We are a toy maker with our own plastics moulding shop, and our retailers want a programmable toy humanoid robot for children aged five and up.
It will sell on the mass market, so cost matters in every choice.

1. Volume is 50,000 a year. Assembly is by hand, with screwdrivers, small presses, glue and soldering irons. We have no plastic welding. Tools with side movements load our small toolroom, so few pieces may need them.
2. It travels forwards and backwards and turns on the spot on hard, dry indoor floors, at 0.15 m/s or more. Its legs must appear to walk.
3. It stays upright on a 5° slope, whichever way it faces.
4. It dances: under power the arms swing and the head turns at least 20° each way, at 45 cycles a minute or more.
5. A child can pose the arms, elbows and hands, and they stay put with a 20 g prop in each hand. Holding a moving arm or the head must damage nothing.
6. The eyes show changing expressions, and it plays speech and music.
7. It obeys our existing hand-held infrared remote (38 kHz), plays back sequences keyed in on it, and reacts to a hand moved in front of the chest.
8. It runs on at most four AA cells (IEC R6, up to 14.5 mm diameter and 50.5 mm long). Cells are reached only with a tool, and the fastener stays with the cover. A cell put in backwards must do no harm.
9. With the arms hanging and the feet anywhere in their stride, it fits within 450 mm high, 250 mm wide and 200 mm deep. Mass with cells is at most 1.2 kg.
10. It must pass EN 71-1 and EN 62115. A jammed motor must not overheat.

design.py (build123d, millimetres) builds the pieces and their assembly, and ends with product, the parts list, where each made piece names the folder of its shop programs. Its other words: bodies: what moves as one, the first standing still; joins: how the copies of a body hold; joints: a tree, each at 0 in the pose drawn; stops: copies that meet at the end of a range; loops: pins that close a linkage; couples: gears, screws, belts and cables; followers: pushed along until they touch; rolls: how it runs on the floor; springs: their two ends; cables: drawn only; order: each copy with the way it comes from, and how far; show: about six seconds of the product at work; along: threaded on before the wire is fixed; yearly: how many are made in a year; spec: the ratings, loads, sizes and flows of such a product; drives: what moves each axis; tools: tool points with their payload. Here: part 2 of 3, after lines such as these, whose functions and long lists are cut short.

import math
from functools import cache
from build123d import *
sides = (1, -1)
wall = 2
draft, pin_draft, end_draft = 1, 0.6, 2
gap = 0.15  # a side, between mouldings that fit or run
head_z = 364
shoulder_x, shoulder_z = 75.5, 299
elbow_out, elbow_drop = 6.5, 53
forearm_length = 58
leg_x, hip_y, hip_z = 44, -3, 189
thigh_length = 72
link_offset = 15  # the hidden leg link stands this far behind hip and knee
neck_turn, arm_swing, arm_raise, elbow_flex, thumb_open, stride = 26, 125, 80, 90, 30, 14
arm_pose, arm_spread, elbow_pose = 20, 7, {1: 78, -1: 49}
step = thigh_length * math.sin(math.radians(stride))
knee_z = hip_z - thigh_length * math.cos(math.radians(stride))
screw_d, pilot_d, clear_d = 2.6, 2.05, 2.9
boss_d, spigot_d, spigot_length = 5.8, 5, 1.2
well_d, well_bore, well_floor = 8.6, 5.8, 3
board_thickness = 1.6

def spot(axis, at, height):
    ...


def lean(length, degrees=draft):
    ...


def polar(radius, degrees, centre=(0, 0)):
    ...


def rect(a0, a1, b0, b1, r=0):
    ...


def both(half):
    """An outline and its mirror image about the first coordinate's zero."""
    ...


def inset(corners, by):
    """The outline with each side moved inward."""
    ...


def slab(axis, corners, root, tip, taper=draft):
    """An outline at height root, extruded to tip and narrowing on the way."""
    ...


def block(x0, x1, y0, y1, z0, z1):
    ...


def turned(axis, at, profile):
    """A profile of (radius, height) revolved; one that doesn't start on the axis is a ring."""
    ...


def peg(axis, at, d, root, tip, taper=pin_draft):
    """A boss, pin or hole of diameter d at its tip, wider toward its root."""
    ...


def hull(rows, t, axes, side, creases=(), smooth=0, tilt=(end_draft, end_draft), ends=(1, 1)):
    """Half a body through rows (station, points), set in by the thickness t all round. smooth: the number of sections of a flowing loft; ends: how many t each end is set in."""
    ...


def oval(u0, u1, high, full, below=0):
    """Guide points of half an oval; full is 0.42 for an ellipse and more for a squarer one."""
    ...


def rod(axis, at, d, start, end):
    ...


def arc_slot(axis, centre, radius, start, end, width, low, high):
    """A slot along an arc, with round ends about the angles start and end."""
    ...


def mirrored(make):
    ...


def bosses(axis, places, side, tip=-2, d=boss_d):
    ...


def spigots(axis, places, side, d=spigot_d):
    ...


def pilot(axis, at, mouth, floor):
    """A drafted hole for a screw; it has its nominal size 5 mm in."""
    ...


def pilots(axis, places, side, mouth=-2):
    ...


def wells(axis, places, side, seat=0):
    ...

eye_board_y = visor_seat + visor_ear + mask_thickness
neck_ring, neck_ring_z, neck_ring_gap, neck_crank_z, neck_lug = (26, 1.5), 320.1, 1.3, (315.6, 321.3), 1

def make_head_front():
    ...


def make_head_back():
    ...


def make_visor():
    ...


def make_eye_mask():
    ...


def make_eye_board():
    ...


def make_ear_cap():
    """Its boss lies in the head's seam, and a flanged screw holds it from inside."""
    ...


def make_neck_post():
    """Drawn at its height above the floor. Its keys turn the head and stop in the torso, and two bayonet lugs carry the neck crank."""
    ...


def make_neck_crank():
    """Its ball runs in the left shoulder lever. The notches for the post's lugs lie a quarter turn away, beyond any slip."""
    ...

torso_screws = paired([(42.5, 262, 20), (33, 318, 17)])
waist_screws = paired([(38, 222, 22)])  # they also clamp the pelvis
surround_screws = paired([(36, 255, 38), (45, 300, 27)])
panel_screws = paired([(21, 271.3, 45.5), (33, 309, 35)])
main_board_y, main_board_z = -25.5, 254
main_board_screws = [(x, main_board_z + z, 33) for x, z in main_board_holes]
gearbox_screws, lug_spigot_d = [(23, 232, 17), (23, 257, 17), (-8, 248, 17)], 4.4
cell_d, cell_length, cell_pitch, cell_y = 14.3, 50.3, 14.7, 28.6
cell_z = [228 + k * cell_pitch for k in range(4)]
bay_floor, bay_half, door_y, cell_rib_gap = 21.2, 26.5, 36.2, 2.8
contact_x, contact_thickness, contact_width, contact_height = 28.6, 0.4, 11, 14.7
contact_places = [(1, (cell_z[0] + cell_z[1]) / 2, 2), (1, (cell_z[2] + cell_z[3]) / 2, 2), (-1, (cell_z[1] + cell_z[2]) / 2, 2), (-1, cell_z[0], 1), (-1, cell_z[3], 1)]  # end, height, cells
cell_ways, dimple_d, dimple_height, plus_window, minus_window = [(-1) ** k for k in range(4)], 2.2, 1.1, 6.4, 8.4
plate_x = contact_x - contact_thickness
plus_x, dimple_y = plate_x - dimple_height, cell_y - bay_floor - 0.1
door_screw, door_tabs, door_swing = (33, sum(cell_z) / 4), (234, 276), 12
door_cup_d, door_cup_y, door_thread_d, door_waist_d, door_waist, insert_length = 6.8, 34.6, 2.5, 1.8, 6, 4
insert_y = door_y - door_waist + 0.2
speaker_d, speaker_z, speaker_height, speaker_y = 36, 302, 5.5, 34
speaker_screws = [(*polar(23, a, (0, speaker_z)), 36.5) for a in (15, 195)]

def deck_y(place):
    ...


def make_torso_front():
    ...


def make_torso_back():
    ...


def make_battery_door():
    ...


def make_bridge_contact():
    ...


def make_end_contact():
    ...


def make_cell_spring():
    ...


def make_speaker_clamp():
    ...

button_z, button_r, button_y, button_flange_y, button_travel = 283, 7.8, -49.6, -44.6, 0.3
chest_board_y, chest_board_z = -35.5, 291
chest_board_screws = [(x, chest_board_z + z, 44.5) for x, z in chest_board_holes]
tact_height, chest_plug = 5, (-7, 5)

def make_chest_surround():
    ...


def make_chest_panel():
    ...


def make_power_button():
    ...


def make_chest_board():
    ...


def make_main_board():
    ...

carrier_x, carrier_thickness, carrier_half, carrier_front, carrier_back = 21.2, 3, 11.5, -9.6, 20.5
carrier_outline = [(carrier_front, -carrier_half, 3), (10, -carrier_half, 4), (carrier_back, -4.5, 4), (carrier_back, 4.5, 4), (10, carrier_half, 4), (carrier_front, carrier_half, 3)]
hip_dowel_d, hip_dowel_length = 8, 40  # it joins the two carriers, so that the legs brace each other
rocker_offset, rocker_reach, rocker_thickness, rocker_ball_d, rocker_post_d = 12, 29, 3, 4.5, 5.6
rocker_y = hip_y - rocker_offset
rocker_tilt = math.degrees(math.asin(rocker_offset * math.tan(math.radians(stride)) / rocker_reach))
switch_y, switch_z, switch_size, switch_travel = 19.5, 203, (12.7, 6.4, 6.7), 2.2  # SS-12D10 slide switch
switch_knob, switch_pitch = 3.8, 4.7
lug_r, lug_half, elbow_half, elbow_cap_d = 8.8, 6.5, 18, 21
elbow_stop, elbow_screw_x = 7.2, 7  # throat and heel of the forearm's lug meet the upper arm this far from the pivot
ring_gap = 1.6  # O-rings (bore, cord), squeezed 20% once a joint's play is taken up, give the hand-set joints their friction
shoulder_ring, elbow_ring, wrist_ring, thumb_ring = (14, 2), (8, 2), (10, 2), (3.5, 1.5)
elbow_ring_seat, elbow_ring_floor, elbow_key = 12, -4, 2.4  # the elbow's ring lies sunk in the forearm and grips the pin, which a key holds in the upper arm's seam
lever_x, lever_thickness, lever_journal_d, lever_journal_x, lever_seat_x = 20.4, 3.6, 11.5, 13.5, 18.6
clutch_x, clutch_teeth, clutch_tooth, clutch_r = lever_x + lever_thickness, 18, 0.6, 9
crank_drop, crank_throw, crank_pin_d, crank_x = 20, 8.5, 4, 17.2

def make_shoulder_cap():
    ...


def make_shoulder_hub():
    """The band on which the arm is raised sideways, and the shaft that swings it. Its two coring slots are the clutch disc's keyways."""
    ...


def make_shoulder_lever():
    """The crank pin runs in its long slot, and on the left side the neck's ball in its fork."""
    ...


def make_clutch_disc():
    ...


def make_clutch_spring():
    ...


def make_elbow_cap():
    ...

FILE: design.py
def make_elbow_pin():
    """A hollow pivot; its screw draws it to the red cap."""
    seam, head = elbow_screw_x + spigot_length, 0.15 - elbow_half
    with BuildPart() as part:
        add([peg("x", (0, 0), well_d - 0.1, head - 0.5, seam - 1.2), peg("x", (0, 0), well_d - 1.5, seam - 1.2, seam, 30)])
        add(slab("x", rect(-elbow_key / 2, elbow_key / 2, -6.7, 6.7), head, head + 2.8))
        add(turned("x", (0, 0), [(0, head), (11, head), (10.95, head - 1), (8, head - 1.8), (0, head - 1.8)]))
        add(wells("x", [(0, 0)], -1)[0].translate((seam, 0, 0)), mode=Mode.SUBTRACT)
    return part.part


# forearm, about the elbow's centre: z, half depth, half width
forearm_rows = [(-52, 18.2, 18.2), (-38, 19.5, 19.5), (-26, 18.3, 18.2), (-16, 14.3, 14.8), (-9.5, 8.5, 10.2)]
cuff_rows = [(-forearm_length, 14.5), (-51, 18.7), (-49, 18.7)]
forearm_screws = [(0, -43, 16)]
lug_outline = [(-elbow_stop, -14), (-elbow_stop, -2), (2, elbow_stop), (9, elbow_stop, 0.8), (9, -2), (6, -14)]
wrist_d, wrist_flange_d = 10, 14


@cache
def forearm_form(t, side):
    with BuildPart() as form:
        add(hull([(z, oval(-y, y, x, 0.43)) for z, y, x in forearm_rows], t, "yxz", side, smooth=10, ends=(0, 1)))
        add(hull([(z, oval(-r, r, r, 0.43)) for z, r in cuff_rows], t, "yxz", side, ends=(1, 0.4)))
        add(peg("x", (0, 0), 2 * (lug_r - t) - 0.25, -side * t / 2, side * (lug_half - 1.4 * t), draft))
        add(slab("x", inset(lug_outline, t), -side * t / 2, side * (lug_half - 1.4 * t)))
    return form.part


def wrist_notch():
    return rod("z", (0, 0), wrist_d + 2 * gap, -forearm_length - 2, -forearm_length + 4)


def forearm_half(side, standing):
    with BuildPart() as half:
        add(forearm_form(0, side))
        add([forearm_form(wall, side).cut(*standing), wrist_notch(), rod("x", (0, 0), well_d + 0.5, -8, 8)], mode=Mode.SUBTRACT)
    return half.part


def make_left_forearm_outer():
    with BuildPart() as part:
        add(forearm_half(1, bosses("x", forearm_screws, 1)))
        add(spigots("x", forearm_screws, 1))
        add(pilots("x", forearm_screws, 1), mode=Mode.SUBTRACT)
    return part.part


def make_left_forearm_inner():
    with BuildPart() as part:
        add(forearm_half(-1, [*bosses("x", forearm_screws, -1, d=well_d), rod("x", (0, 0), 2 * lug_r - 2, -lug_half, elbow_ring_floor + 1.6)]))
        add([*wells("x", forearm_screws, -1), rod("x", (0, 0), elbow_ring_seat, -8, elbow_ring_floor)], mode=Mode.SUBTRACT)
    return part.part


def make_right_forearm_outer():
    return mirrored(make_left_forearm_outer)


def make_right_forearm_inner():
    return mirrored(make_left_forearm_inner)


# hand, from the wrist: (x outward, z)
hand_half = 12.5
hand_back = [(8, -0.5), (7.6, -18), (5, -27, 10), (-4, -35, 8), (-17.5, -36.1)]
hand_palm = [(-17.5, -33.3), (-9, -30, 6), (-4.5, -23, 8), (-4, -12, 2), (-12, -9.5, 2), (-12, -0.6)]
finger_root, finger_joint = (-18.3, -17.2), [(-1.4, -30.6), (10, -30.2), (10, -40), (-2.6, -40)]  # grooves across the fingers
hand_knuckle, thumb_pivot, thumb_pin_d, thumb_pin_length = (-7, -31.3), (-8, -6), 2, 24
thumb_y, thumb_width, palm_roof = -6.3, 7.6, -2.3
thumb_sink, thumb_gap, thumb_knuckle = 0.8, 0.4, (-5.2, -9.6)  # the ring is stretched over a spigot in a sunk seat, and a ramp leads it into the hand
thumb_outline = [(3, 3.7), (3.3, -2, 2), (-3.5, -9.5, 1.5), (-0.5, -17, 1.5), (-2.5, -21.5, 1.5), (-6, -20, 2), (-10.5, -10, 2), (-4, -0.5), (-4.15, 1.9), (-1, 3.1)]
thumb_pockets = [[(-2.8, -3.5), (-0.8, -5), (-5.2, -9.2), (-7.5, -8.8)], [(-8, -11.5), (-5.2, -11.5), (-2.8, -17), (-4.6, -18)]]


def hand_profile(t):
    return slab("y", inset([*hand_back, (-30, -36.1), (-30, 5), (8, 5)], t), -15, 15, 0)


def thumb_pin_hole():
    return rod("y", thumb_pivot, thumb_pin_d - 0.04, 20, hand_half - thumb_pin_length + 0.2)


def make_left_hand():
    flange = wall + ring_gap - 0.05
    with BuildPart() as part:
        add(slab("y", [(0, -0.1), *hand_back, *hand_palm], -15, 15, 0))
        add(slab("x", rect(-hand_half - 0.1, hand_half + 0.1, -45, 5), -22, 10, pin_draft), mode=Mode.INTERSECT)
        add(turned("z", (0, 0), [(0, -1.5), (wrist_d / 2, -1.5), (wrist_d / 2, flange), (wrist_flange_d / 2, flange + 0.1), (wrist_flange_d / 2, flange + 1.6), (0, flange + 2)]))
        add([slab("x", rect(-2.4, 2.4, 0.6, flange + 0.4), s * 8, s) for s in sides], mode=Mode.SUBTRACT)
        cheek, mouth = thumb_y + thumb_width / 2 + thumb_gap, hand_palm[-1][0]
        pockets = [slab("x", rect(y0, y1, -30, palm_roof + lean(13, pin_draft)), -22, 8, pin_draft) for y0, y1 in ((thumb_y - thumb_width / 2 - 0.3, cheek), (1, 10.4))]
        add([pocket & hand_profile(2.6) for pocket in pockets], mode=Mode.SUBTRACT)
        add(slab("z", [(mouth - 0.4, cheek - 1), (mouth - 0.4, cheek + 0.7), (mouth + 1.2, cheek - 0.2)], palm_roof - 0.2, -12, 0), mode=Mode.SUBTRACT)
        grooves = [slab("x", rect(y - 1.1, y + 1.1, -40, -18), 9, -23, pin_draft) for y in (-hand_half / 2, 0, hand_half / 2)]
        add([groove - hand_profile(1) for groove in grooves + [slab("x", rect(-14, 14, *finger_root), 9, 5)]], mode=Mode.SUBTRACT)
        add([*(slab("x", rect(s * (hand_half - 0.8), s * 14, *finger_root), 9, -6, pin_draft) for s in sides), slab("y", finger_joint, -15, 15, 0)], mode=Mode.SUBTRACT)
        add(peg("y", hand_knuckle, 3.6, -hand_half + 0.6, -hand_half - 0.8, 15))
        add(thumb_pin_hole(), mode=Mode.SUBTRACT)
    return part.part


def make_right_hand():
    return mirrored(make_left_hand)


def make_thumb():
    """Its two heels meet the palm's roof at the ends of its travel."""
    with BuildPart() as part:
        for s in sides:
            add(slab("y", thumb_outline, 0, s * thumb_width / 2, pin_draft))
        add([slab("y", pocket, s * 4, s) - peg("y", thumb_knuckle, 3.2, 0, s * 5) for pocket in thumb_pockets for s in sides], mode=Mode.SUBTRACT)
        spigot, seat = thumb_ring[0] / 2 + 0.1, thumb_width / 2 - thumb_sink
        add([slab("y", rect(-6, 6, -spigot - thumb_ring[1] - 0.4, 6), s * 4, s * seat) - rod("y", (0, 0), 2 * spigot, -5, 5) for s in sides], mode=Mode.SUBTRACT)
        add(rod("y", (0, 0), thumb_pin_d + 0.15, -5, 5), mode=Mode.SUBTRACT)
    return part.part


# ---------------------------------------------------------------- legs
# Side 1 is a left leg's outer half, -1 its inner half. Thigh and link form a parallelogram, so shin and foot stay upright.
# thigh, about the hip axis: z, front, back; and for each half the front face's edge and the side's width
thigh_rows = [(-69, -29.5, 23), (-54, -29, 23.3), (-40, -29, 23.8), (-28, -28.5, 24.5), (-16, -27, 24.5), (-5, -24.5, 24.2), (3, -21, 23.8)]
thigh_widths = {1: [(15.5, 24), (13, 22), (15, 23), (20, 26), (20, 25), (18, 23), (17, 22)], -1: [(19, 23), (17, 21), (19.5, 22.5), (23, 25.5), (22, 25), (20, 23), (18, 21)]}
thigh_cheek = {1: [(19, -25), (30, -26.5)], -1: [(16, -18), (28, -32)]}  # the flats for the hip cover and beside the pelvis: half width, z
thigh_pad_rows = [(-67, 32, 6.5), (-42, 33, 11), (-41, 33.6, 11.7), (-36, 33.6, 12)]  # z, depth, half width
hip_hump = [(-20, -11), (-20, -4), (-11.5, 12, 9), (22.3, 12, 8), (22.6, -4), (22.6, -11)]
thigh_side_pad = [(-9, -27, 4), (-26, -45, 22), (-13, -62, 4), (15, -62, 5), (19, -27, 5)]
knee_half, knee_r, knee_out, knee_post_d = 14.5, 11.5, 27.5, 8
knee_block = [(-13, -58), (-16.8, -thigh_length - 2.5), (-14.8, -thigh_length - 13, 2), (21.4, -thigh_length - 13, 7), (21.4, -58)]
knee_room = [(-12.2, -80), (-12.2, -59.8, 12), (7, -59.8, 8), (13, -63.8), (30, -63.8), (30, -80)]
thigh_screws = {1: [(-8, -16, 13.5)], -1: [(-7.9, -76.9, 12.3)]}  # by the half that has the well
hip_cover_rows = [(-24.7, -14, 17, 6), (-17, -20.5, 22, 8.1), (-7, -20.5, 22, 8.1), (1, -16, 18, 6.6), (7.5, -8, 11, 4)]  # z, front, back, height
hip_hooks, hook_length, hook_half, hook_barb = [(-14, -6.5), (11, -16)], 8, 2.5, 0.65  # the cover snaps on, and is prised off to reach the hip screw
# The parallelogram turns on steel pins, each pressed into one piece and close in the other
trunnion_d, trunnion_tip_d, link_stud_d, link_stud_length, knee_pin_d, knee_pin_length = 12, 6.2, 5, 28, 4, 40
pivot_play, pivot_press, link_stud_end = 0.08, 0.05, -1
wire_r, wire_slot, link_thickness, knee_wire_y = 8.7, 2.6, 4, 6


@cache
def thigh_form(t, side):
    rows = [(z, [(f, 0), (f + 0.4, e / 2), (f + 2.4, e - 0.6), (f + 4, e), (f + 8, w), (b - 8, w), (b - 0.6, w - 7), (b, 0)]) for (z, f, b), (e, w) in zip(thigh_rows, thigh_widths[side])]
    (flat, z0), (out, z1) = thigh_cheek[side]
    with BuildPart() as form:
        add(hull(rows, t, "yxz", side, (2, 3), smooth=14))
        add(slab("x", inset(hip_hump, t), -side * t / 2, side * 24, 11 if side > 0 else draft))
        if side > 0:
            add(slab("x", inset(thigh_side_pad, t), 12, 23.8 - t, 10))
        add(hull([(z, oval(-y, -10, x, 0.62)) for z, y, x in thigh_pad_rows], t, "yxz", side))
        add(slab("y", inset([(side * flat, 30), (side * flat, z0), (side * out, z1), (side * 40, z1), (side * 40, 30)], -t), -40, 40, 0), mode=Mode.SUBTRACT)
        add(slab("x", inset(knee_room, -t - lean(15)), side * 30, side * (knee_half - t)), mode=Mode.SUBTRACT)
        add(slab("x", inset(knee_block, t), -side * t / 2, side * (knee_half - t)))
    return form.part


def knee_wire_notch():
    return rod("z", (0, knee_wire_y), 5, -thigh_length - 15, -thigh_length - 9)


def link_slot(centre, d, low, high, spare=2):
    return arc_slot("x", centre, link_offset, -stride - spare, stride + spare, d + 2 * gap, low, high)


def thigh_half(side, standing):
    knee, low, high = (0, -thigh_length), *sorted((side * 7, side * 16))
    standing = [*standing, *bosses("x", thigh_screws[side], side, d=well_d), *bosses("x", thigh_screws[-side], side), peg("x", knee, 7, side * knee_half, side * 8)]
    with BuildPart() as half:
        add(thigh_form(0, side))
        add(thigh_form(wall, side).cut(*standing), mode=Mode.SUBTRACT)
        add(spigots("x", thigh_screws[-side], side))
        add([*wells("x", thigh_screws[side], side), *pilots("x", thigh_screws[-side], side)], mode=Mode.SUBTRACT)
        add([knee_wire_notch(), rod("x", knee, knee_pin_d + pivot_play, low, high), link_slot(knee, knee_pin_d, low, high)], mode=Mode.SUBTRACT)
    return half.part


def hook_section(place, behind, ahead, wide=0):
    """A rectangle about a hook's outer face; the front hook looks forward and the rear one back."""
    y, z = place
    way = math.copysign(1, y)
    return rect(y - way * behind, y + way * ahead, z - hook_half - wide, z + hook_half + wide)


def make_left_thigh_outer():
    flat = thigh_cheek[1][0][0]
    with BuildPart() as part:
        add(thigh_half(1, bosses("x", [(0, 0)], 1, flat - 3, 10) + [slab("x", hook_section(p, 3.9, 1.7, 1.7), flat + 1, flat - hook_length) for p in hip_hooks]))
        add(rod("x", (0, 0), trunnion_tip_d + gap, flat - 4, flat + 1), mode=Mode.SUBTRACT)
        add([slab("x", hook_section(p, 2.3, 0.1, 0.2), flat - hook_length - 1, flat - wall, pin_draft) for p in hip_hooks], mode=Mode.SUBTRACT)
        add([slab("x", hook_section(p, 2.2, 0.02, 0.12), flat - wall - 0.1, flat + 1, 0) for p in hip_hooks], mode=Mode.SUBTRACT)
    return part.part


def make_left_thigh_inner():
    """The ends of the slot round the link's stud stop the stride. The foot lead's plug passes the hip's bore, and the lead slips through a throat into its slot."""
    low, high, fork = -18, -13, rocker_ball_d / 2 + 0.05
    with BuildPart() as part:
        add(thigh_half(-1, []))
        add([rod("x", (0, 0), trunnion_d + gap, low, high), link_slot((0, 0), link_stud_d, low, high, -math.degrees(gap / link_offset))], mode=Mode.SUBTRACT)
        add([arc_slot("x", (0, 0), wire_r, 90 - stride, 90 + stride, wire_slot, low, high), block(low, high, -0.75, 0.75, 0, wire_r)], mode=Mode.SUBTRACT)
        add(slab("x", rect(-rocker_offset - 3.5, 3.5 - rocker_offset, -fork, fork, 1), low, high, 0), mode=Mode.SUBTRACT)
    return part.part


def make_right_thigh_outer():
    return mirrored(make_left_thigh_outer)


def make_right_thigh_inner():
    return mirrored(make_left_thigh_inner)


@cache
def hip_cover_form(t):
    return hull([(z, oval(f, b, high, 0.62)) for z, f, b, high in hip_cover_rows], t, "yxz", 1, smooth=6, tilt=(5, 5))


def make_left_hip_cover():
    with BuildPart() as part:
        add(hip_cover_form(0))
        add(hip_cover_form(wall * 0.8), mode=Mode.SUBTRACT)
        for y, z in hip_hooks:
            add(slab("x", hook_section((y, z), 1.6, hook_barb + 0.2, 0.15), 9, 0, pin_draft) & hip_cover_form(wall * 0.4))
            add(slab("x", hook_section((y, z), 1.45, 0), 1, -hook_length - 2.5, pin_draft))
            barb = [(0.15, -0.3), (-0.35, hook_barb), (-0.8, hook_barb), (-2.4, -0.3)]
            add(slab("z", [(x - hook_length, y + math.copysign(1, y) * out) for x, out in barb], z - hook_half + 0.3, z + hook_half - 0.3, 0))
        add(rod("x", (0, 0), 2, 4, 12), mode=Mode.SUBTRACT)
    return part.part


def make_right_hip_cover():
    return mirrored(make_left_hip_cover)


def pin_socket(d, mouth, floor, land):
    """A drafted bore that leads a pin into a parallel land, where it is pressed."""
    return [peg("x", (0, 0), d - pivot_press, mouth, floor - land, journal_draft), rod("x", (0, 0), d - pivot_press, floor - land, floor)]


def make_hip_carrier():
    """Trapped in the pelvis; it carries the thigh's trunnion, the bearing of the link's stud and a sleeve for the hip dowel. Drawn by distance from the robot's middle."""
    face, cheek, end = carrier_x + carrier_thickness, leg_x - thigh_cheek[-1][0][0], leg_x + thigh_cheek[1][0][0] + gap
    r, tip, stud, socket = trunnion_d / 2, trunnion_tip_d / 2, (link_offset, 0), hip_dowel_length / 2 + 0.2
    stud_tip = leg_x + link_stud_end - link_stud_length
    with BuildPart() as part:
        add(slab("x", carrier_outline, face, carrier_x))
        add(turned("x", (0, 0), [(0, face), (r + 1.2, face), (r + 1.1, cheek - gap), (r, cheek - gap), (r - 0.03, cheek + 2.5), (tip + 0.6, end - 3.3), (tip, end - 3.3), (tip - 0.03, end - 0.4), (tip - 0.3, end), (0, end)]))
        add([peg("x", stud, 8.6, face, cheek - 0.5), peg("x", stud, 9, carrier_x, stud_tip), slab("x", rect(0, link_offset, -1, 1), face, cheek - 0.7)])
        add([peg("x", (0, 0), trunnion_d - 0.4, carrier_x, 0), slab("x", rect(rocker_thickness / 2 + 0.25 - rocker_offset, 0, -1.1, 1.1), face, 0, pin_draft)])
        add([*pin_socket(hip_dowel_d, -1, socket, 4.5), peg("x", (0, 0), 3.6, socket, end - 9, 2.3), rod("x", (0, 0), pilot_d, end - 7.5, end + 1)], mode=Mode.SUBTRACT)
        add([rod("x", stud, link_stud_d + pivot_play, stud_tip - 1, cheek), peg("x", stud, link_stud_d, cheek, cheek - 1, 45)], mode=Mode.SUBTRACT)
        add([slab("x", rect(-1.6, 1.6, s * (wire_r - wire_slot / 2), s * 14, 1), carrier_x - 1, face + 1, 0) for s in sides], mode=Mode.SUBTRACT)
    return part.part


def make_leg_link():
    """A ribbed bar, with the stud's seat above and the eye for the link pin below."""
    inner, knee = knee_half - wall - gap, (0, -thigh_length)
    face = link_thickness - inner
    with BuildPart() as part:
        with BuildSketch(Plane.YZ.offset(link_thickness / 2 - inner)):
            with Locations((0, -thigh_length / 2)):
                Rectangle(7.4, thigh_length)
            Circle(4.8)
            with Locations(knee):
                Circle(3.8)
        extrude(amount=link_thickness / 2, both=True, taper=draft)
        add([peg("x", (0, 0), 9, face, link_stud_end + 1.5, draft), peg("x", knee, 6.6, face, inner, draft), slab("x", rect(-1.3, 1.3, -thigh_length, 0), face, face + 4.5)])
        add([*pin_socket(link_stud_d, -inner, link_stud_end, 5.5), rod("x", knee, knee_pin_d + pivot_play, -inner, face + 2), peg("x", knee, knee_pin_d + gap, inner, face + 1.9)], mode=Mode.SUBTRACT)
    return part.part


# lower leg, under the knee axis and at its height above the floor. Shin and foot are one moulding; the ankle boss is styling.
shin_rows = [(46, -19, 18, 17.5), (86, -22.5, 25, 30.5), (106, -21.5, 21, 23)]  # z, front, back, half width
guard_rows = [[(67, 21.8, 6), (72, 23, 13), (85, 24.3, 18), (105, 23.3, 20)], [(81, 24, 4), (85, 25.2, 9), (94, 25.2, 12.5), (104.5, 24.4, 14)]]  # z, depth, half width
foot_bottom, crease_z = 4, 17
foot_rows = [(foot_bottom, [(-55, 0), (-54.5, 13), (-48, 23), (-20, 33), (40, 35), (61, 21), (63, 0)]), (crease_z, [(-73, 0), (-72, 15), (-54, 24.5), (-19, 34.5), (41, 35.8), (63, 21), (65, 0)]),
             (33, [(-71.5, 0), (-70.5, 13), (-52, 21.5), (-19, 30), (41, 33), (62, 20), (64, 0)]), (75, [(-69, 0), (-68, 8), (-50, 13), (-19, 22), (38, 24.5), (58, 14), (60, 0)])]
instep_rows = [(-78, 27, 14), (-65, 33, 22), (-45, 39.5, 31), (-25, 46.5, 39), (0, 48, 42)]  # y, height at the seam and at the side
heel_outline = [(-8, -4), (-8, 42), (10, 50), (23, 68), (34, 67), (70, 28), (70, -4)]
heel_counter = [(8, 17.3), (12, 21), (33, 25), (37, 45), (23, 66), (23, 75), (75, 75), (75, 17.3)]
toe_oval_rows = {0: [(crease_z, 0.5), (31, -0.8)], 1.4: [(crease_z, 0.9), (23.4, 1.5), (31, -0.6)]}  # the rim and, set in, the oval: z, and how far it stands ahead of the toe's crease
toe_rim = [(-3, 17.9, 0), (10, 18.5, 25), (20.5, 22.8, 1), (12, 28.6, 20), (-3, 29.9, 0)]  # x, z
toe_band_outline, toe_band_thickness = [(-19, 17.5), (-37, 33), (-47, 44), (-70, 37), (-53.5, 17.5)], 1.2
toe_band_pegs, toe_peg_d = [(-47, 23, 19), (-33, 21.5, 23.5)], 2.5
ankle, ankle_half, shin_bulge, cup_depth = (3, 50), {1: 34.3, -1: 31.5}, {1: 2, -1: -1}, 1.8
ankle_bars = [((-15.5, 48.5), 9, 14), ((-10, 48), 10, 27)]  # place, diameter, half length
leg_screws = [(-54, 13.5, 19), (-10, 68, 19)]
axle_y, wheel_d, wheel_width, wheel_x, foot_gear_slope = -8, 28, 7.4, 17.4, 30
rim_d, rim_flange, tyre_bore = 23, 1, 22  # the tyre is stretched 4.5% between two flanges; drawn as moulded
foot_ears, ear_spigot_d = [(*ankle, 20), (41, 36, 20)], 4.2  # these screws also clamp the gearbox
roller_d, roller_half, roller_lift, roller_pin_d, roller_pin_length = 16, 8, 0.4, 3, 40
roller_places = [(-38, roller_d / 2 + roller_lift), (49, roller_d / 2)]  # the front one only stops tipping, so that the wheels always bear
sole_low, sole_opening, sole_hooks = 2.4, both([(0, -47.7), (13, -47), (26.8, -27.5), (26.8, 42), (13, 58), (0, 58.7)]), (-23.5, 28)
sole_lug_x, sole_lug_thickness, sole_lug_length = 12, 1.2, 3


@cache
def foot_form(t, side):
    with BuildPart() as top:
        add(hull([(y, [(z, 0), (z - 0.6, 14), (e, 33), (e - 10, 42), (-5, 42), (-5, 0)]) for y, z, e in instep_rows], t, "zxy", side, (3, 4), smooth=9))
        add(heel_form(t, side))
    with BuildPart() as form:
        add(hull(foot_rows, t, "yxz", side, (2, 3, 4, 5)))
        add(top.part, mode=Mode.INTERSECT)
    return form.part


def heel_form(t, side):
    return slab("x", inset(heel_outline, t), -side * abs(t) / 2, side * 41, 4)


def cup(r, face, t, side):
    """The end of a profile: the dish in a knee's or an ankle's face."""
    return [(r + t / 2, side * (face - t)), (r - cup_depth + t / 2, side * (face - t - cup_depth)), (0, side * (face - t - cup_depth))]


def knee_ear(t, side):
    inner, end = side * (knee_half + gap - t), side * (knee_out - t)
    barrel = turned("x", (0, knee_z), [(0, inner), (knee_r - t, inner), (knee_r - t - 0.3, end - side * (2.5 - t / 2)), (knee_r - 2.6 - t / 2, end), *cup(6.2, knee_out, t, side)])
    stalk = [(-7, 98), (9, 98), (link_offset + 3.4, knee_z - 2), (link_offset, knee_z + 3), (-7, knee_z + 3)]
    return [barrel, slab("x", inset(stalk, t), inner, side * (22.5 - t), 2)]


@cache
def lower_leg_form(t, side):
    shin = [(z, f, b, w + shin_bulge[side] * (k == 1)) for k, (z, f, b, w) in enumerate(shin_rows)]
    with BuildPart() as form:
        add(foot_form(t, side))
        add(hull([(z, [(f, 0), (f + 0.4, w * 0.4), (f + 3, w * 0.72), (f + 12, w), (b - 10, w), (b - 0.6, w * 0.6), (b, 0)]) for z, f, b, w in shin], t, "yxz", side, ends=(-1.5, 1)))
        add(hull([(z, oval(-y, 0, x, 0.6)) for z, y, x in guard_rows[0]], t, "yxz", side, smooth=8, ends=(1, 1.5)))
        add(turned("x", ankle, [(0, -side * t / 2), (14.2 - t, -side * t / 2), (13.4 - t, side * (ankle_half[side] - 3.5 - t / 2)), (10.3 - t / 2, side * (ankle_half[side] - t)), *cup(7.6, ankle_half[side], t, side)]))
        add(knee_ear(t, side))
        add([peg("x", at, d - 2 * t, -side * t / 2, side * (half - t), draft) for at, d, half in ankle_bars])
    return form.part


def toe_oval(side, by):
    proud = hull([(z, [(y - out, x) for y, x in foot_rows[1][1]]) for z, out in toe_oval_rows[by]], 0, "yxz", side, (2, 3, 4, 5))
    return proud & slab("y", [(side * x, z, r) for x, z, r in inset(toe_rim, by)], -55, -80, 0)


def lower_leg_notches(side):
    """Openings for the knee block and the sole."""
    return [slab("x", rect(-19.5, 19.3, 100.5, 135), -side, side * (knee_half + gap), 3), slab("z", [(x, y) for x, y in sole_opening], 1, 7.3, 0)]


def lower_leg_half(side, standing):
    """The posts for the knee pin and the link pin are ribbed to the knee's ear."""
    knee_pins, ear_face, ear_wall = [(0, knee_z), (link_offset, knee_z)], side * (knee_half + gap), side * (knee_out - 1)
    ribs = [slab("x", [polar(w, a + 90, polar(r, a, knee_pins[0])) for r, w in ((3, 0.8), (reach, 0.8), (reach, -0.8), (3, -0.8))], ear_wall, ear_face, pin_draft)
            for a, reach in ((0, 12.4), (90, 10.4), (205, 10.4), (315, 17.3))]
    with BuildPart() as half:
        add(lower_leg_form(0, side))
        add(hull([(z, oval(-y, -15, x, 0.6)) for z, y, x in guard_rows[1]], 0, "yxz", side, smooth=8))
        for by in toe_oval_rows:
            add(toe_oval(side, by))
        add(hull(foot_rows, -1.2, "yxz", side, (2, 3, 4, 5)) & heel_form(-0.8, side) & slab("x", heel_counter, 0, side * 40))
        add(peg("x", knee_pins[1], knee_post_d - 0.3, ear_face, side * 23, draft))
        standing = [*standing, *bosses("x", roller_places, side, roller_half + 0.3), *(peg("x", p, knee_post_d - 0.6, ear_wall, ear_face) for p in knee_pins), *ribs]
        standing += [peg("x", p, boss_d - 0.4, side * 40, side * (p[2] - 1.6)) for p in toe_band_pegs]
        add(lower_leg_form(wall, side).fuse(*lower_leg_notches(side)).cut(*standing), mode=Mode.SUBTRACT)
        add([peg("x", p, roller_pin_d + gap, 0, side * (roller_pin_length / 2 + 0.1)) for p in roller_places], mode=Mode.SUBTRACT)
        add([rod("x", p, knee_pin_d - pivot_press, side * 14, side * (knee_pin_length / 2 + 0.1)) for p in knee_pins], mode=Mode.SUBTRACT)
        add([peg("x", p, 2, side * 19, side * 24.5) for p in roller_places] + [peg("x", knee_pins[0], 3, side * 19, side * (knee_out - cup_depth - wall))], mode=Mode.SUBTRACT)
        add([peg("x", p, toe_peg_d, side * 40, side * p[2]) for p in toe_band_pegs], mode=Mode.SUBTRACT)
    return half.part


def make_left_lower_leg_outer():
    with BuildPart() as part:
        add(lower_leg_half(1, bosses("x", leg_screws, 1) + bosses("x", foot_ears, 1, wall / 2, boss_d - 0.3)))
        add(spigots("x", leg_screws, 1) + spigots("x", foot_ears, 1, ear_spigot_d))
        add([*pilots("x", leg_screws + foot_ears, 1), peg("x", ankle, 3.4, ankle_half[1], 22)], mode=Mode.SUBTRACT)
    return part.part


def make_left_lower_leg_inner():
    with BuildPart() as part:
        add(lower_leg_half(-1, bosses("x", leg_screws, -1, d=well_d) + bosses("x", foot_ears, -1, wall / 2, well_d)))
        add(wells("x", leg_screws + foot_ears, -1), mode=Mode.SUBTRACT)
    return part.part


def make_right_lower_leg_outer():
    return mirrored(make_left_lower_leg_outer)


def make_right_lower_leg_inner():
    return mirrored(make_left_lower_leg_inner)


def make_toe_band_left():
    """The half on a foot's left side; both feet take both halves."""
    with BuildPart() as part:
        add(foot_form(-toe_band_thickness - 0.08, 1))
        add(slab("x", toe_band_outline, 0, 40, pin_draft), mode=Mode.INTERSECT)
        add(foot_form(-0.08, 1), mode=Mode.SUBTRACT)
        add([peg("x", p, toe_peg_d - 0.05, 40, p[2] + 0.5) & foot_form(-toe_band_thickness / 2, 1) for p in toe_band_pegs])
    return part.part


def make_toe_band_right():
    return mirrored(make_toe_band_left)


def sole_hook_windows():
    return [slab("z", rect(s * 26.35, s * 28.7, y - 2.7, y + 2.7), 1, 7.15) for s in sides for y in sole_hooks]


def make_sole():
    """Its hooks are trapped over the ledges of the leg's halves. Lugs astride the rear roller's posts keep it from sliding onto the tyres."""
    top, window, post_y, post_r = foot_bottom - 0.05, wheel_x + wheel_width + 2.2, roller_places[1][0], boss_d / 2 + 0.2
    with BuildPart() as part:
        add(slab("z", both([(0, -53), (22, -47.5), (32.2, -20), (34, 39), (20, 59.5), (0, 61.5)]), top, sole_low, 5))
        for s, y in ((s, y) for s in sides for y in sole_hooks):
            add(slab("z", rect(s * 24.8, s * 26.6, y - 2.5, y + 2.5), top, 7.15))
            add(slab("z", rect(s * 24.9, s * 28.4, y - 2.4, y + 2.4), 7.15, 8.7))
        for s, k in ((s, k) for s in sides for k in sides):
            add(slab("z", rect(s * sole_lug_x, s * (sole_lug_x + sole_lug_thickness), post_y + k * post_r, post_y + k * (post_r + sole_lug_length)), top, 8.7, pin_draft))
        add([*sole_hook_windows(), block(-window, window, axle_y - 11.5, axle_y + 15, 1, 5)], mode=Mode.SUBTRACT)
        add([block(-roller_half - 2.7, roller_half + 2.7, y - 7.5, y + 7.5, 1, 5) for y, _ in roller_places], mode=Mode.SUBTRACT)
        add(block(-2, 2, -55, -48.8, 1, 5), mode=Mode.SUBTRACT)  # room for the vestiges of the leg's gates
    return part.part


def make_drive_wheel():
    r, lip, far = rim_d / 2, rim_d / 2 + rim_flange, wheel_width - rim_flange
    with BuildPart() as part:
        add(turned("x", (0, 0), [(0, 0), (lip, 0), (lip, rim_flange - 0.1), (r, rim_flange), (r, far), (lip, far + 0.1), (lip - 0.3, wheel_width),
                                 (r - 1.5, wheel_width), (r - 1.6, 1.8), (3.5, 1.8), (3.4, wheel_width), (0, wheel_width)]))
        add(journal(0, wheel_hub_x - wheel_x))
        add(square_socket(square - square_press, wheel_hub_x - wheel_x, axle_length / 2 - wheel_x), mode=Mode.SUBTRACT)
    return part.part


def make_tyre():
    r, near, far = wheel_d / 2, rim_flange, wheel_width - rim_flange
    with BuildPart() as part:
        add(turned("x", (0, 0), [(tyre_bore / 2, near), (r - 0.6, near), (r, near + 0.8), (r, far - 0.8), (r - 0.6, far), (tyre_bore / 2, far)]))
    return part.part


def make_roller():
    r, bore = roller_d / 2, roller_pin_d / 2 + 0.1
    half = [(bore, roller_half), (bore + 1.3, roller_half), (bore + 1.4, 0.9), (r - 1.8, 0.9), (r - 1.7, roller_half - 0.5), (r - 0.2, roller_half - 0.5)]
    with BuildPart() as part:
        add(turned("x", (0, 0), [*half, (r, 0), *((a, -h) for a, h in half[::-1])]))
    return part.part


# ---------------------------------------------------------------- gearboxes
# Drawn with the shafts along x, the output at the origin and the train along +y. Each stage is 10 to 40 teeth; the body's motor has 17.
module, wheel_teeth, pinion_teeth, body_pinion_teeth, tooth_shift, backlash = 0.5, 40, 10, 17, 0.35, 0.1
stage = module * (wheel_teeth + pinion_teeth) / 2
gear_width, layer, first_layer = 3, 3.4, 1.4
gear_pin_d, gear_pin_length, gear_pin_x, pin_play, gear_post_d = 2, 18, -2, 0.05, 3.8  # the pins lie trapped between case and lid
# The output shafts are square bar. The last gear slides on it, and wheels and crank discs are pressed on to the floors of their sockets; their hubs are the journals.
square, square_corner, square_slip, square_press, axle_length, crankshaft_length = 3, 0.5, 0.06, 0.08, 46, 38.6
journal_d, journal_draft, journal_boss_d, wheel_hub_x, gear_rest_r = 7, 0.5, 9.8, 12.5, 5.6
journal_step = 0.3 - wheel_hub_x
case_boss_x, foot_lid_boss_x = -16.8, 17.1  # the wheels run against the ends of the journals' bosses, with end play for the nylon to swell
case_r, case_wall = 12.2, 1.3
motor_x, motor_length, motor_d, motor_flats, motor_shaft_d = -0.6, 25, 20, 15, 2  # 130-size can
motor_tags = [(s * 1.7, 7.5, -motor_length - 1.5) for s in sides]
motor_rpm, motor_torque, motor_peak = 9000, 0.001, 0.0017  # at 6 V; N m under load, and at the drivers' current limit of 0.56 A
foot = dict(gears=2, motor=3 * stage, start=0, screws=[(9, 14.4), (29, -14.4)])
body = dict(gears=3, motor=3 * stage + module * (wheel_teeth + body_pinion_teeth) / 2, start=-crank_drop + 3, screws=[(-8, -14.4), (44, 14.4)])
foot_ratio = (wheel_teeth / pinion_teeth) ** 3
body_ratio = foot_ratio * wheel_teeth / body_pinion_teeth
crank_z = shoulder_z - crank_drop
crank_r, crank_lobe = crank_throw + crank_pin_d / 2 + 0.3, 1
# The lobe of the right crank disc presses the home switch when the head looks straight ahead.
home_size, home_z, home_travel, home_overtravel = (3.6, 12, 9.5), 265.5, 0.9, 0.3
home_x, home_screw, home_peg, home_peg_d = (crank_x + lever_x - 0.3) / 2, (-3, -6), (3.5, -6), 2
home_face, home_tags = home_size[0] / 2 - home_x, [(0, s * 4, -home_size[2] - 2) for s in sides]


def layer_x(k):
    return first_layer + k * layer

def lid_x(box):
    return layer_x(box["gears"] + 1)


def teeth(count, shift, turn, start, end):
    """An involute spur gear of 20 degrees, with a tooth at the angle turn."""
    pitch_r, press = module * count / 2, math.radians(20)
    base, root, tip = pitch_r * math.cos(press), pitch_r + module * (shift - 1.25), pitch_r + module * (shift + 1)
    involute = lambda r: math.tan(math.acos(min(base / r, 1))) - math.acos(min(base / r, 1))
    half = lambda r: math.degrees((module * (math.pi / 2 + 2 * shift * math.tan(press)) - backlash / 2) / (2 * pitch_r) + involute(pitch_r) - involute(r))
    radii, edges = (max(base, root), (max(base, root) + tip) / 2, tip), []
    for k in range(count):
        at = lambda r, a: spot("x", polar(r, turn + 360 * k / count + a), start)
        up, down = [at(r, -half(r)) for r in radii], [at(r, half(r)) for r in radii[::-1]]
        edges += [Edge.make_three_point_arc(*up), Edge.make_line(up[-1], down[0]), Edge.make_three_point_arc(*down)]
        floor = [down[-1], *([at(root, half(base)), at(root, 360 / count - half(base))] if base > root else []), at(radii[0], 360 / count - half(radii[0]))]
        edges += [Edge.make_line(p, q) for p, q in zip(floor, floor[1:])]
    return Solid.extrude(Face(Wire(edges)), (end - start, 0, 0))


def make_compound_gear():
    with BuildPart() as part:
        add(teeth(wheel_teeth, -tooth_shift, 0, 0, gear_width))
        add(teeth(pinion_teeth, tooth_shift, 180 / pinion_teeth, gear_width, gear_width + layer))
        add(rod("x", (0, 0), gear_pin_d + 0.08, -1, 8), mode=Mode.SUBTRACT)
    return part.part


def square_section(size):
    return rect(-size / 2, size / 2, -size / 2, size / 2, square_corner + (size - square) / 2)


def square_socket(size, mouth, floor):
    return [slab("x", square_section(size), mouth, floor, 0), slab("x", square_section(size + 0.6), mouth, mouth + 0.4, 45)]


def journal(root, tip):
    r = journal_d / 2 - lean(root - tip, journal_draft)
    return turned("x", (0, 0), [(0, root), (journal_d / 2, root), (r, tip + 0.4), (r - 0.4, tip), (0, tip)])


def journal_bore(mouth, end):
    return peg("x", (0, 0), journal_d + gap - 2 * lean(mouth - end, journal_draft), mouth, end, journal_draft)


def make_output_gear():
    """It lies between three rests in the case and the lid, on which its collar runs."""
    with BuildPart() as part:
        add(teeth(wheel_teeth, -tooth_shift, 0, 0, gear_width))
        add(rod("x", (0, 0), journal_boss_d, gear_width, layer - gap))
        add(square_socket(square + square_slip, 0, layer), mode=Mode.SUBTRACT)
    return part.part


def motor_pinion(count):
    with BuildPart() as part:
        add(teeth(count, tooth_shift, 180 + 180 / count, -0.2, gear_width + 0.2))
        add(rod("x", (0, 0), motor_shaft_d - 0.05, -1, 8), mode=Mode.SUBTRACT)
    return part.part


def make_foot_pinion():
    return motor_pinion(pinion_teeth)


def make_body_pinion():
    return motor_pinion(body_pinion_teeth)


def make_crank_disc():
    face, hub_end, flank = lever_x - 0.3, lid_x(body), math.degrees(math.acos(crank_r / (crank_r + crank_lobe)))
    with BuildPart() as part:
        add(rod("x", (0, 0), 2 * crank_r, crank_x, face))
        add(slab("x", both([polar(crank_r - 0.1, 88 - flank), (0.5, crank_r + crank_lobe, 2)]), crank_x, face, 0))
        add(journal(crank_x, hub_end))
        add(turned("x", (0, crank_throw), [(0, lever_x - 1), (crank_pin_d / 2, lever_x - 1), (crank_pin_d / 2, clutch_x - 0.5), (crank_pin_d / 2 - 0.3, clutch_x - 0.2), (0, clutch_x - 0.2)]))
        add([*square_socket(square - square_press, hub_end, crankshaft_length / 2), rod("x", (0, crank_throw), 1.6, crank_x - 1, clutch_x - 1.5)], mode=Mode.SUBTRACT)
    return part.part


def shaft(length):
    with BuildPart() as part:
        with BuildSketch():
            RectangleRounded(square, square, square_corner)
        extrude(amount=length / 2, both=True)
    return part.part


def make_axle():
    return shaft(axle_length)


def make_crankshaft():
    return shaft(crankshaft_length)


def motor_outline(at, grow):
    """The can's section: flats toward the gears, and round ends."""
    a, b = motor_flats / 2 + grow, motor_d / 2 + grow
    return rect(at - a, at + a, -b, b, 4 + grow)


def case_outline(box):
    end = box["motor"] + motor_flats / 2 + 2
    return [(box["start"] - case_r, -case_r, case_r - 0.1), (end, -case_r, 5), (end, case_r, 5), (box["start"] - case_r, case_r, case_r - 0.1)]


def gear_pins(box):
    """Place and layer of each compound gear, from the motor on."""
    return [((stage * (box["gears"] - k), 0), k) for k in range(box["gears"])]


def motor_cup(box, t):
    back = motor_x - motor_length
    return slab("x", motor_outline(box["motor"], 0.1 + lean(motor_length, pin_draft) + t), wall / 2 + (t == 0), back - t, pin_draft)


def lead_window(box):
    back = motor_x - motor_length
    return slab("x", rect(box["motor"] - 3, box["motor"] + 3, 4, 14), back - 2, back + 5)


def motor_vents(box):
    """Slots along the motor's flats cool it, and let the mould form the pads."""
    return [slab("x", rect(box["motor"] + s * (motor_flats / 2 - 0.5), box["motor"] + s * 13, -2.5, 2.5), motor_x - motor_length - 2, motor_x - 2.9, pin_draft) for s in sides]


def gear_case(box):
    top, back = lid_x(box), motor_x - motor_length
    with BuildPart() as case:
        add([slab("x", case_outline(box), top, -wall / 2, pin_draft), motor_cup(box, case_wall)])
        add([peg("x", p, boss_d - 0.2, top, -wall / 2) for p in box["screws"]] + [rod("x", p, spigot_d, top - 1, top + 0.8) for p in box["screws"]])
        add([slab("x", inset(case_outline(box), case_wall - 0.05), top + 1, wall / 2, pin_draft), motor_cup(box, 0)], mode=Mode.SUBTRACT)
        add([block(motor_x - 3.2, motor_x - 0.2, box["motor"] + s * (motor_flats / 2 + 0.02), box["motor"] + s * (motor_flats / 2 + 0.8), -1.8, 1.8) for s in sides])  # pads hold the motor in mesh
        add(motor_vents(box), mode=Mode.SUBTRACT)
        add([peg("x", p, gear_post_d, 0, layer_x(k) - 0.1, 0.5) for p, k in gear_pins(box)] + [rod("x", p, 4.6, 0, gear_pin_x - 1.2) for p, _ in gear_pins(box)])
        add([peg("x", (0, 0), journal_boss_d, 0, case_boss_x), *(peg("x", polar(gear_rest_r, a), 2.4, 0, layer_x(box["gears"]) - 0.1) for a in (75, 180, 285))])
        add([peg("x", p, gear_pin_d + pin_play, top, gear_pin_x) for p, _ in gear_pins(box)] + [pilot("x", p, top + 1, 0.5) for p in box["screws"]], mode=Mode.SUBTRACT)
        add([journal_bore(case_boss_x, 0.5 - wheel_hub_x), peg("x", (0, 0), journal_d + 0.3, 2, journal_step)], mode=Mode.SUBTRACT)
        add([rod("x", (box["motor"], 0), 10.3, back - 3, back + 1), lead_window(box)], mode=Mode.SUBTRACT)
    return case.part


def gear_lid(box):
    top = lid_x(box)
    with BuildPart() as lid:
        add([slab("x", case_outline(box), top, top + wall), *(rod("x", p, boss_d + 1.6, top, top + wall) for p in box["screws"])])
        add([peg("x", p, gear_post_d, top + 1, layer_x(k + 1) + gear_width + 0.1, 0.5) for p, k in gear_pins(box)])
        add([peg("x", (box["motor"] + 1, s * 7.2), 3, top + 1, motor_x) for s in sides])
        add([rod("x", p, spigot_d + 0.2, top - 1, top + 0.8) for p in box["screws"]] + [rod("x", p, clear_d, top, top + 3) for p in box["screws"]], mode=Mode.SUBTRACT)
    return lid.part


def lid_holes(box, face):
    return [peg("x", p, gear_pin_d + pin_play, 2, gear_pin_x + gear_pin_length + 0.05) for p, _ in gear_pins(box)] + [journal_bore(face, lid_x(box))]


def in_foot_case(place):
    y, z = place[0] - axle_y, place[1] - wheel_d / 2
    return polar(math.hypot(y, z), math.degrees(math.atan2(z, y)) - foot_gear_slope)


def foot_case_ears():
    (a, b), (c, d) = (in_foot_case(p) for p in foot_ears)
    return [[(a - 8, 11.3), (a + 8, 11.3), (a + 4.5, b + 4.5, 3), (a - 4.5, b + 4.5, 3)], [(46, -9), (c + 4.5, d - 4.5, 3), (c + 4.5, d + 4.5, 3), (46, 5)]]


def make_foot_gear_case():
    with BuildPart() as part:
        add(gear_case(foot))
        add([slab("x", ear, wall / 2, -wall / 2) for ear in foot_case_ears()])
        add([rod("x", in_foot_case(p), ear_spigot_d + 2 * gap, -2, 2) for p in foot_ears], mode=Mode.SUBTRACT)
    return part.part


def make_foot_gear_lid():
    top, end = lid_x(foot), foot_lid_boss_x
    with BuildPart() as part:
        add(gear_lid(foot))
        add([peg("x", (0, 0), journal_boss_d, top + 1, end), *(peg("x", p, 4.6, top + 1, end - 0.2) for p, _ in gear_pins(foot))])
        add(lid_holes(foot, end), mode=Mode.SUBTRACT)
    return part.part


def gearbox_lug(place, root):
    """A lug with an open slot, which a spigot in the torso's back locates."""
    x, along, way, half = place[0], crank_z - place[1], math.copysign(1, place[0]), lug_spigot_d / 2 + gap
    lug = slab("x", rect(along - 5, along + 5, -0.06, wall + 0.06), root, x + way * 4, pin_draft)
    return lug - slab("z", rect(x - way * half, x + way * 8, along - half, along + half, half - 0.05), -1, 3, 0)


def in_body_case(place):
    """A place (y, z) on the home switch."""
    return crank_z - home_z - place[1], place[0]


def make_body_gear_case():
    shoulder, end, boss, post = (-crank_drop, 0), 0.2 - crank_x, in_body_case(home_screw), in_body_case(home_peg)
    with BuildPart() as part:
        add(gear_case(body))
        add([peg("x", shoulder, lever_journal_d + 3.4, 0, end), gearbox_lug(gearbox_screws[2], 0)])
        add([peg("x", boss, boss_d - 0.4, 0, home_face), peg("x", post, 3.2, 0, home_face), peg("x", post, home_peg_d - 0.1, home_face, home_face - 2.5)])
        add([rod("x", shoulder, lever_journal_d + 0.2, end - 1, end + 3), peg("x", shoulder, lever_journal_d + 0.4, 2, end + 2.5)], mode=Mode.SUBTRACT)
        add([pilot("x", boss, home_face, home_face + 6), peg("x", boss, 2.8, 2, home_face + 8)], mode=Mode.SUBTRACT)
    return part.part


def make_body_gear_lid():
    with BuildPart() as part:
        add(gear_lid(body))
        add([gearbox_lug(p, lid_x(body) + 1) for p in gearbox_screws[:2]])
        add([*lid_holes(body, lid_x(body) + wall), rod("x", (-crank_drop, 0), lever_journal_d + 0.2, 10, 20)], mode=Mode.SUBTRACT)
    return part.part


# ---------------------------------------------------------------- bought parts
def screw(length, flange=0):
    """A thread-forming pan head screw with a cross recess."""
    head = [(flange / 2, 0), (flange / 2, 0.7), (2.45, 0.7)] if flange else [(2.45, 0)]
    with BuildPart() as part:
        add(turned("z", (0, 0), [(0, -length), (0.26, -length), (screw_d / 2, 2.08 - length), (screw_d / 2, 0), *head, (2.45, 1.25), (1.65, 2.16), (0, 2.16)]))
        with Locations((0, 0, 2.16)):
            Box(2.6, 0.6, 2, mode=Mode.SUBTRACT)
            Box(0.6, 2.6, 2, mode=Mode.SUBTRACT)
    return part.part


def make_door_screw():
    r, tip = door_thread_d / 2, -door_waist - insert_length
    with BuildPart() as part:
        add(turned("z", (0, 0), [(0, tip), (r - 0.3, tip), (r, tip + 0.3), (r, -door_waist), (door_waist_d / 2, -door_waist), (door_waist_d / 2, 0), (2.25, 0), (2.25, 1.2), (1.7, 1.7), (0, 1.7)]))
        with Locations((0, 0, 1.7)):
            Box(2.6, 0.6, 2, mode=Mode.SUBTRACT)
            Box(0.6, 2.6, 2, mode=Mode.SUBTRACT)
    return part.part


def make_door_insert():
    with BuildPart() as part:
        add(rod("z", (0, 0), door_thread_d + 1, -insert_length, 0))
        add(rod("z", (0, 0), door_thread_d, -insert_length, 0), mode=Mode.SUBTRACT)
    return part.part


def dowel(d, length):
    with BuildPart() as part:
        Cylinder(d / 2, length, align=(Align.CENTER, Align.CENTER, Align.MIN))
        chamfer(part.edges().filter_by(GeomType.CIRCLE), d / 10)
    return part.part


def o_ring(bore, cord):
    with BuildPart() as part:
        Torus((bore + cord) / 2, cord / 2)
    return part.part


def make_motor():
    with BuildPart() as part:
        Cylinder(motor_d / 2, motor_length, align=(Align.CENTER, Align.CENTER, Align.MAX))
        add(block(-motor_flats / 2, motor_flats / 2, -11, 11, -30, 1), mode=Mode.INTERSECT)
        add([rod("z", (0, 0), 10, -motor_length, -motor_length - 2), rod("z", (0, 0), 6, 0, 1.6)])
        add([block(x - 0.8, x + 0.8, y - 0.15, y + 0.15, z - 0.7, -motor_length) for x, y, z in motor_tags])
        add(rod("z", (0, 0), motor_shaft_d + 0.04, -motor_length, 2), mode=Mode.SUBTRACT)
    return part.part


def make_motor_rotor():
    with BuildPart() as part:
        add(rod("z", (0, 0), motor_shaft_d, 0.05 - motor_length, 9.5))
    return part.part


def make_cell():
    r = cell_d / 2
    with BuildPart() as part:
        add(turned("z", (0, 0), [(0, 0), (r - 0.4, 0), (r, 0.5), (r, 48.6), (r - 0.4, 49.1), (2.55, 49.1), (2.55, cell_length), (0, cell_length)]))
    return part.part


def make_speaker():
    with BuildPart() as part:
        add(turned("z", (0, 0), [(0, 1.2), (15.5, 0.6), (16, 0), (speaker_d / 2, 0), (speaker_d / 2, 2.2), (10, 3.2), (10, speaker_height), (0, speaker_height)]))
    return part.part


def make_tactile_switch():
    with BuildPart() as part:
        add(block(-3, 3, -3, 3, 0, 3.5))
        add([rod("z", (0, 0), 3.56, 1, 4), rod("z", (0, 0), 4.6, 1.7, 2.8)], mode=Mode.SUBTRACT)
    return part.part


def make_tactile_plunger():
    with BuildPart() as part:
        add([rod("z", (0, 0), 3.5, 1 + button_travel, tact_height), rod("z", (0, 0), 4.5, 1.7 + button_travel, 2.8)])
    return part.part


def make_home_switch():
    (thick, long, high), holes = home_size, [rod("x", home_screw, clear_d, -3, 3), rod("x", home_peg, home_peg_d + 0.1, -3, 3)]
    with BuildPart() as part:
        add([block(-thick / 2, thick / 2, -long / 2, long / 2, -high, 0), *(block(x - 0.8, x + 0.8, y - 0.15, y + 0.15, z - 0.7, -high) for x, y, z in home_tags)])
        add([*holes, rod("z", (0, 0), 2.26, -2, 1), rod("z", (0, 0), 2.9, -2.5 - home_overtravel, home_travel - 1.7)], mode=Mode.SUBTRACT)
    return part.part


def make_home_plunger():
    top = crank_z - crank_r - crank_lobe - home_z
    with BuildPart() as part:
        add([rod("z", (0, 0), 2.2, -2, top - 1.1), rod("z", (0, 0), 2.8, -2.5, -1.7)])
        with Locations((0, 0, top - 1.1)):
            Sphere(1.1, 0, 90, align=Align.NONE)
    return part.part


def make_power_switch():
    (length, depth, height), knob = switch_size, switch_knob / 2
    with BuildPart() as part:
        add(block(-length / 2, length / 2, -depth, 0, -height / 2, height / 2))
        add([block(k * switch_pitch - 0.6, k * switch_pitch + 0.6, -depth - 4, -depth, -0.3, 0.3) for k in (-1, 0, 1)])
        add([block(-knob - switch_travel / 2, knob + switch_travel / 2, -1, 1, -knob - 0.05, knob + 0.05), block(-2.5 - switch_travel / 2, 2.5 + switch_travel / 2, -3.05, -0.95, -2.25, 2.25)], mode=Mode.SUBTRACT)
    return part.part


def make_power_switch_slider():
    with BuildPart() as part:
        add([block(-switch_knob / 2, switch_knob / 2, -1, 5, -switch_knob / 2, switch_knob / 2), block(-2.5, 2.5, -3, -1, -2.2, 2.2)])
    return part.part


# ---------------------------------------------------------------- places
def facing(origin, way, x_dir=None):
    return Location(Plane(origin=origin, x_dir=x_dir, z_dir=way))


def seats(axis, places, height, side):
    """Places for screws, whose heads bear at that height and look toward side."""
    return [facing(spot(axis, p, height), spot(axis, (0, 0), side)) for p in places]


def handed(frame, s, axis, places, height, side):
    """The same on a left (1) or right (-1) limb."""
    return [frame * p for p in (seats(axis, places, s * height, s * side) if axis == "x" else seats(axis, [(s * p[0], p[1]) for p in places], height, side))]


def point(frame, *at):
    return [round(v, 3) for v in (frame * Pos(*at)).position]


def along(frame, *way):
    return [round(v, 5) for v in (frame * Pos(*way)).position - frame.position]


left = {1: "left", -1: "right"}
turn = {1: Rot(0, 0, 0), -1: Rot(0, 0, 180)}
head_at = Pos(0, 0, head_z)
lever_at = {s: Pos(0, 0, shoulder_z) * turn[s] for s in sides}
shaft_at = {s: Pos(0, 0, shoulder_z) * Rot(-s * arm_pose, 0, 0) * turn[s] for s in sides}
arm_at = {s: Pos(s * shoulder_x, 0, shoulder_z) * Rot(-s * arm_pose, 0, 0) * Rot(0, -s * arm_spread, 0) for s in sides}
elbow_at = {s: arm_at[s] * Pos(s * elbow_out, 0, -elbow_drop) for s in sides}
forearm_at = {s: elbow_at[s] * Rot(-elbow_pose[s], 0, 0) for s in sides}
hand_at = {s: forearm_at[s] * Pos(0, 0, -forearm_length) for s in sides}
thumb_at = {s: hand_at[s] * Pos(s * thumb_pivot[0], thumb_y, thumb_pivot[1]) for s in sides}
carrier_at = {s: Pos(0, hip_y, hip_z) * Rot(0, 90 - 90 * s, 0) for s in sides}
thigh_at = {s: Pos(s * leg_x, hip_y, hip_z) * Rot(s * stride, 0, 0) for s in sides}
link_at = {s: Pos(0, link_offset, 0) * thigh_at[s] * turn[s] for s in sides}
leg_at = {s: Pos(s * leg_x, hip_y + s * step, 0) for s in sides}
rocker_at = Pos(0, rocker_y, hip_z) * Rot(0, rocker_tilt, 0)
foot_box_at = {s: leg_at[s] * Pos(0, axle_y, wheel_d / 2) * Rot(foot_gear_slope, 0, 0) for s in sides}
body_box_at = Pos(0, 0, crank_z) * Rot(-90, 0, 0)
gearboxes = [(foot, foot_box_at[1]), (foot, foot_box_at[-1]), (body, body_box_at)]
wheels_at = [foot_box_at[s] * turn[k] * Pos(wheel_x, 0, 0) for s in sides for k in sides]
rollers_at = [leg_at[s] * Pos(0, y, z) for s in sides for y, z in roller_places]
motors_at = [at * facing((motor_x, box["motor"], 0), (1, 0, 0), (0, 1, 0)) for box, at in gearboxes]
lengthwise = Rot(0, 90, 0)
eye_board_at = head_at * facing((0, eye_board_y + board_thickness, 0), (0, -1, 0), (1, 0, 0))
chest_board_at = facing((0, chest_board_y + board_thickness, chest_board_z), (0, -1, 0), (1, 0, 0))
main_board_at = facing((0, main_board_y, main_board_z), (0, 1, 0), (-1, 0, 0))
tact_at = chest_board_at * Pos(0, button_z - chest_board_z, board_thickness)
switch_at, home_at = Pos(0, switch_y, switch_z), Pos(-home_x, 0, home_z)
contacts_at = {n: [facing((end * contact_x, bay_floor + 0.1, z), (-end, 0, 0), (0, 0, end)) for end, z, cells in contact_places if cells == n] for n in (1, 2)}
deck_seats = lambda places: [seats("y", [p], deck_y(p) + wall, 1)[0] for p in places]

if __name__ == "__main__":
    short_screw, long_screw, flanged_screw = screw(8), screw(12), screw(6, 8)
    gear_pin, roller_pin, thumb_pin = dowel(gear_pin_d, gear_pin_length), dowel(roller_pin_d, roller_pin_length), dowel(thumb_pin_d, thumb_pin_length)
    knee_pin, link_stud = dowel(knee_pin_d, knee_pin_length), dowel(link_stud_d, link_stud_length)
    ear_cap, shoulder_hub, shoulder_lever, clutch_disc, clutch_spring = make_ear_cap(), make_shoulder_hub(), make_shoulder_lever(), make_clutch_disc(), make_clutch_spring()
    shoulder_cap, elbow_cap, elbow_pin, thumb = make_shoulder_cap(), make_elbow_cap(), make_elbow_pin(), make_thumb()
    hip_carrier, leg_link, toe_band_left, toe_band_right, sole = make_hip_carrier(), make_leg_link(), make_toe_band_left(), make_toe_band_right(), make_sole()
    foot_gear_case, foot_gear_lid, compound_gear, output_gear, foot_pinion = make_foot_gear_case(), make_foot_gear_lid(), make_compound_gear(), make_output_gear(), make_foot_pinion()
    axle, drive_wheel, tyre, roller, crank_disc, motor, motor_rotor = make_axle(), make_drive_wheel(), make_tyre(), make_roller(), make_crank_disc(), make_motor(), make_motor_rotor()
    cell, cell_spring, bridge_contact, end_contact = make_cell(), make_cell_spring(), make_bridge_contact(), make_end_contact()
    rings = {size: o_ring(*size) for size in (shoulder_ring, elbow_ring, wrist_ring, thumb_ring, neck_ring)}
    assembly = Compound(children=[
        Location() * make_torso_back(),  # Torso back-1
        Location() * make_torso_front(),  # Torso front-1
        Location() * make_chest_surround(),  # Chest surround-1
        Location() * make_chest_panel(),  # Chest panel-1
        Pos(0, 0, button_z) * make_power_button(),  # Power button-1
        chest_board_at * make_chest_board(),  # Chest board-1
        tact_at * make_tactile_switch(),  # Tactile switch-1
        tact_at * make_tactile_plunger(),  # Tactile switch plunger-1
        main_board_at * make_main_board(),  # Main board-1
        facing((0, speaker_y, speaker_z), (0, -1, 0)) * make_speaker(),  # Speaker-1
        facing((0, speaker_y - speaker_height, speaker_z), (0, -1, 0), spot("y", polar(1, 15), 0)) * make_speaker_clamp(),  # Speaker clamp-1
        *[facing((way * (plus_x - cell_length), cell_y, z), (way, 0, 0)) * cell for z, way in zip(cell_z, cell_ways)],  # Cell
        *[facing((-way * plate_x, cell_y, z), (way, 0, 0)) * cell_spring for z, way in zip(cell_z, cell_ways)],  # Cell spring
        *[at * bridge_contact for at in contacts_at[2]],  # Bridge contact
        *[at * end_contact for at in contacts_at[1]],  # End contact
        Location() * make_battery_door(),  # Battery door-1
        seats("y", [door_screw], door_y, 1)[0] * make_door_screw(),  # Door screw-1
        seats("y", [door_screw], insert_y, 1)[0] * make_door_insert(),  # Door insert-1
        *[at * short_screw for at in seats("y", torso_screws, well_floor, 1)],  # Torso screw
        *[at * long_screw for at in seats("y", waist_screws, well_floor + 1, 1)],  # Waist screw
        *[at * short_screw for at in deck_seats(surround_screws + panel_screws)],  # Chest screw
        *[at * short_screw for at in seats("y", chest_board_screws, chest_board_y + board_thickness, 1)],  # Chest board screw
        *[at * short_screw for at in seats("y", main_board_screws, main_board_y + board_thickness, 1)],  # Main board screw
        *[at * short_screw for at in seats("y", speaker_screws, speaker_y - speaker_height - wall, -1)],  # Speaker screw
        *[at * flanged_screw for at in seats("y", gearbox_screws, 0, -1)],  # Gearbox screw
        head_at * make_head_front(),  # Head front-1
        head_at * make_head_back(),  # Head back-1
        head_at * make_visor(),  # Visor-1
        head_at * make_eye_mask(),  # Eye mask-1
        eye_board_at * make_eye_board(),  # Eye board-1
        *[head_at * turn[s] * ear_cap for s in sides],  # Ear cap
        Location() * make_neck_post(),  # Neck post-1
        Location() * make_neck_crank(),  # Neck crank-1
        Pos(0, 0, neck_ring_z) * rings[neck_ring],  # Neck friction ring-1
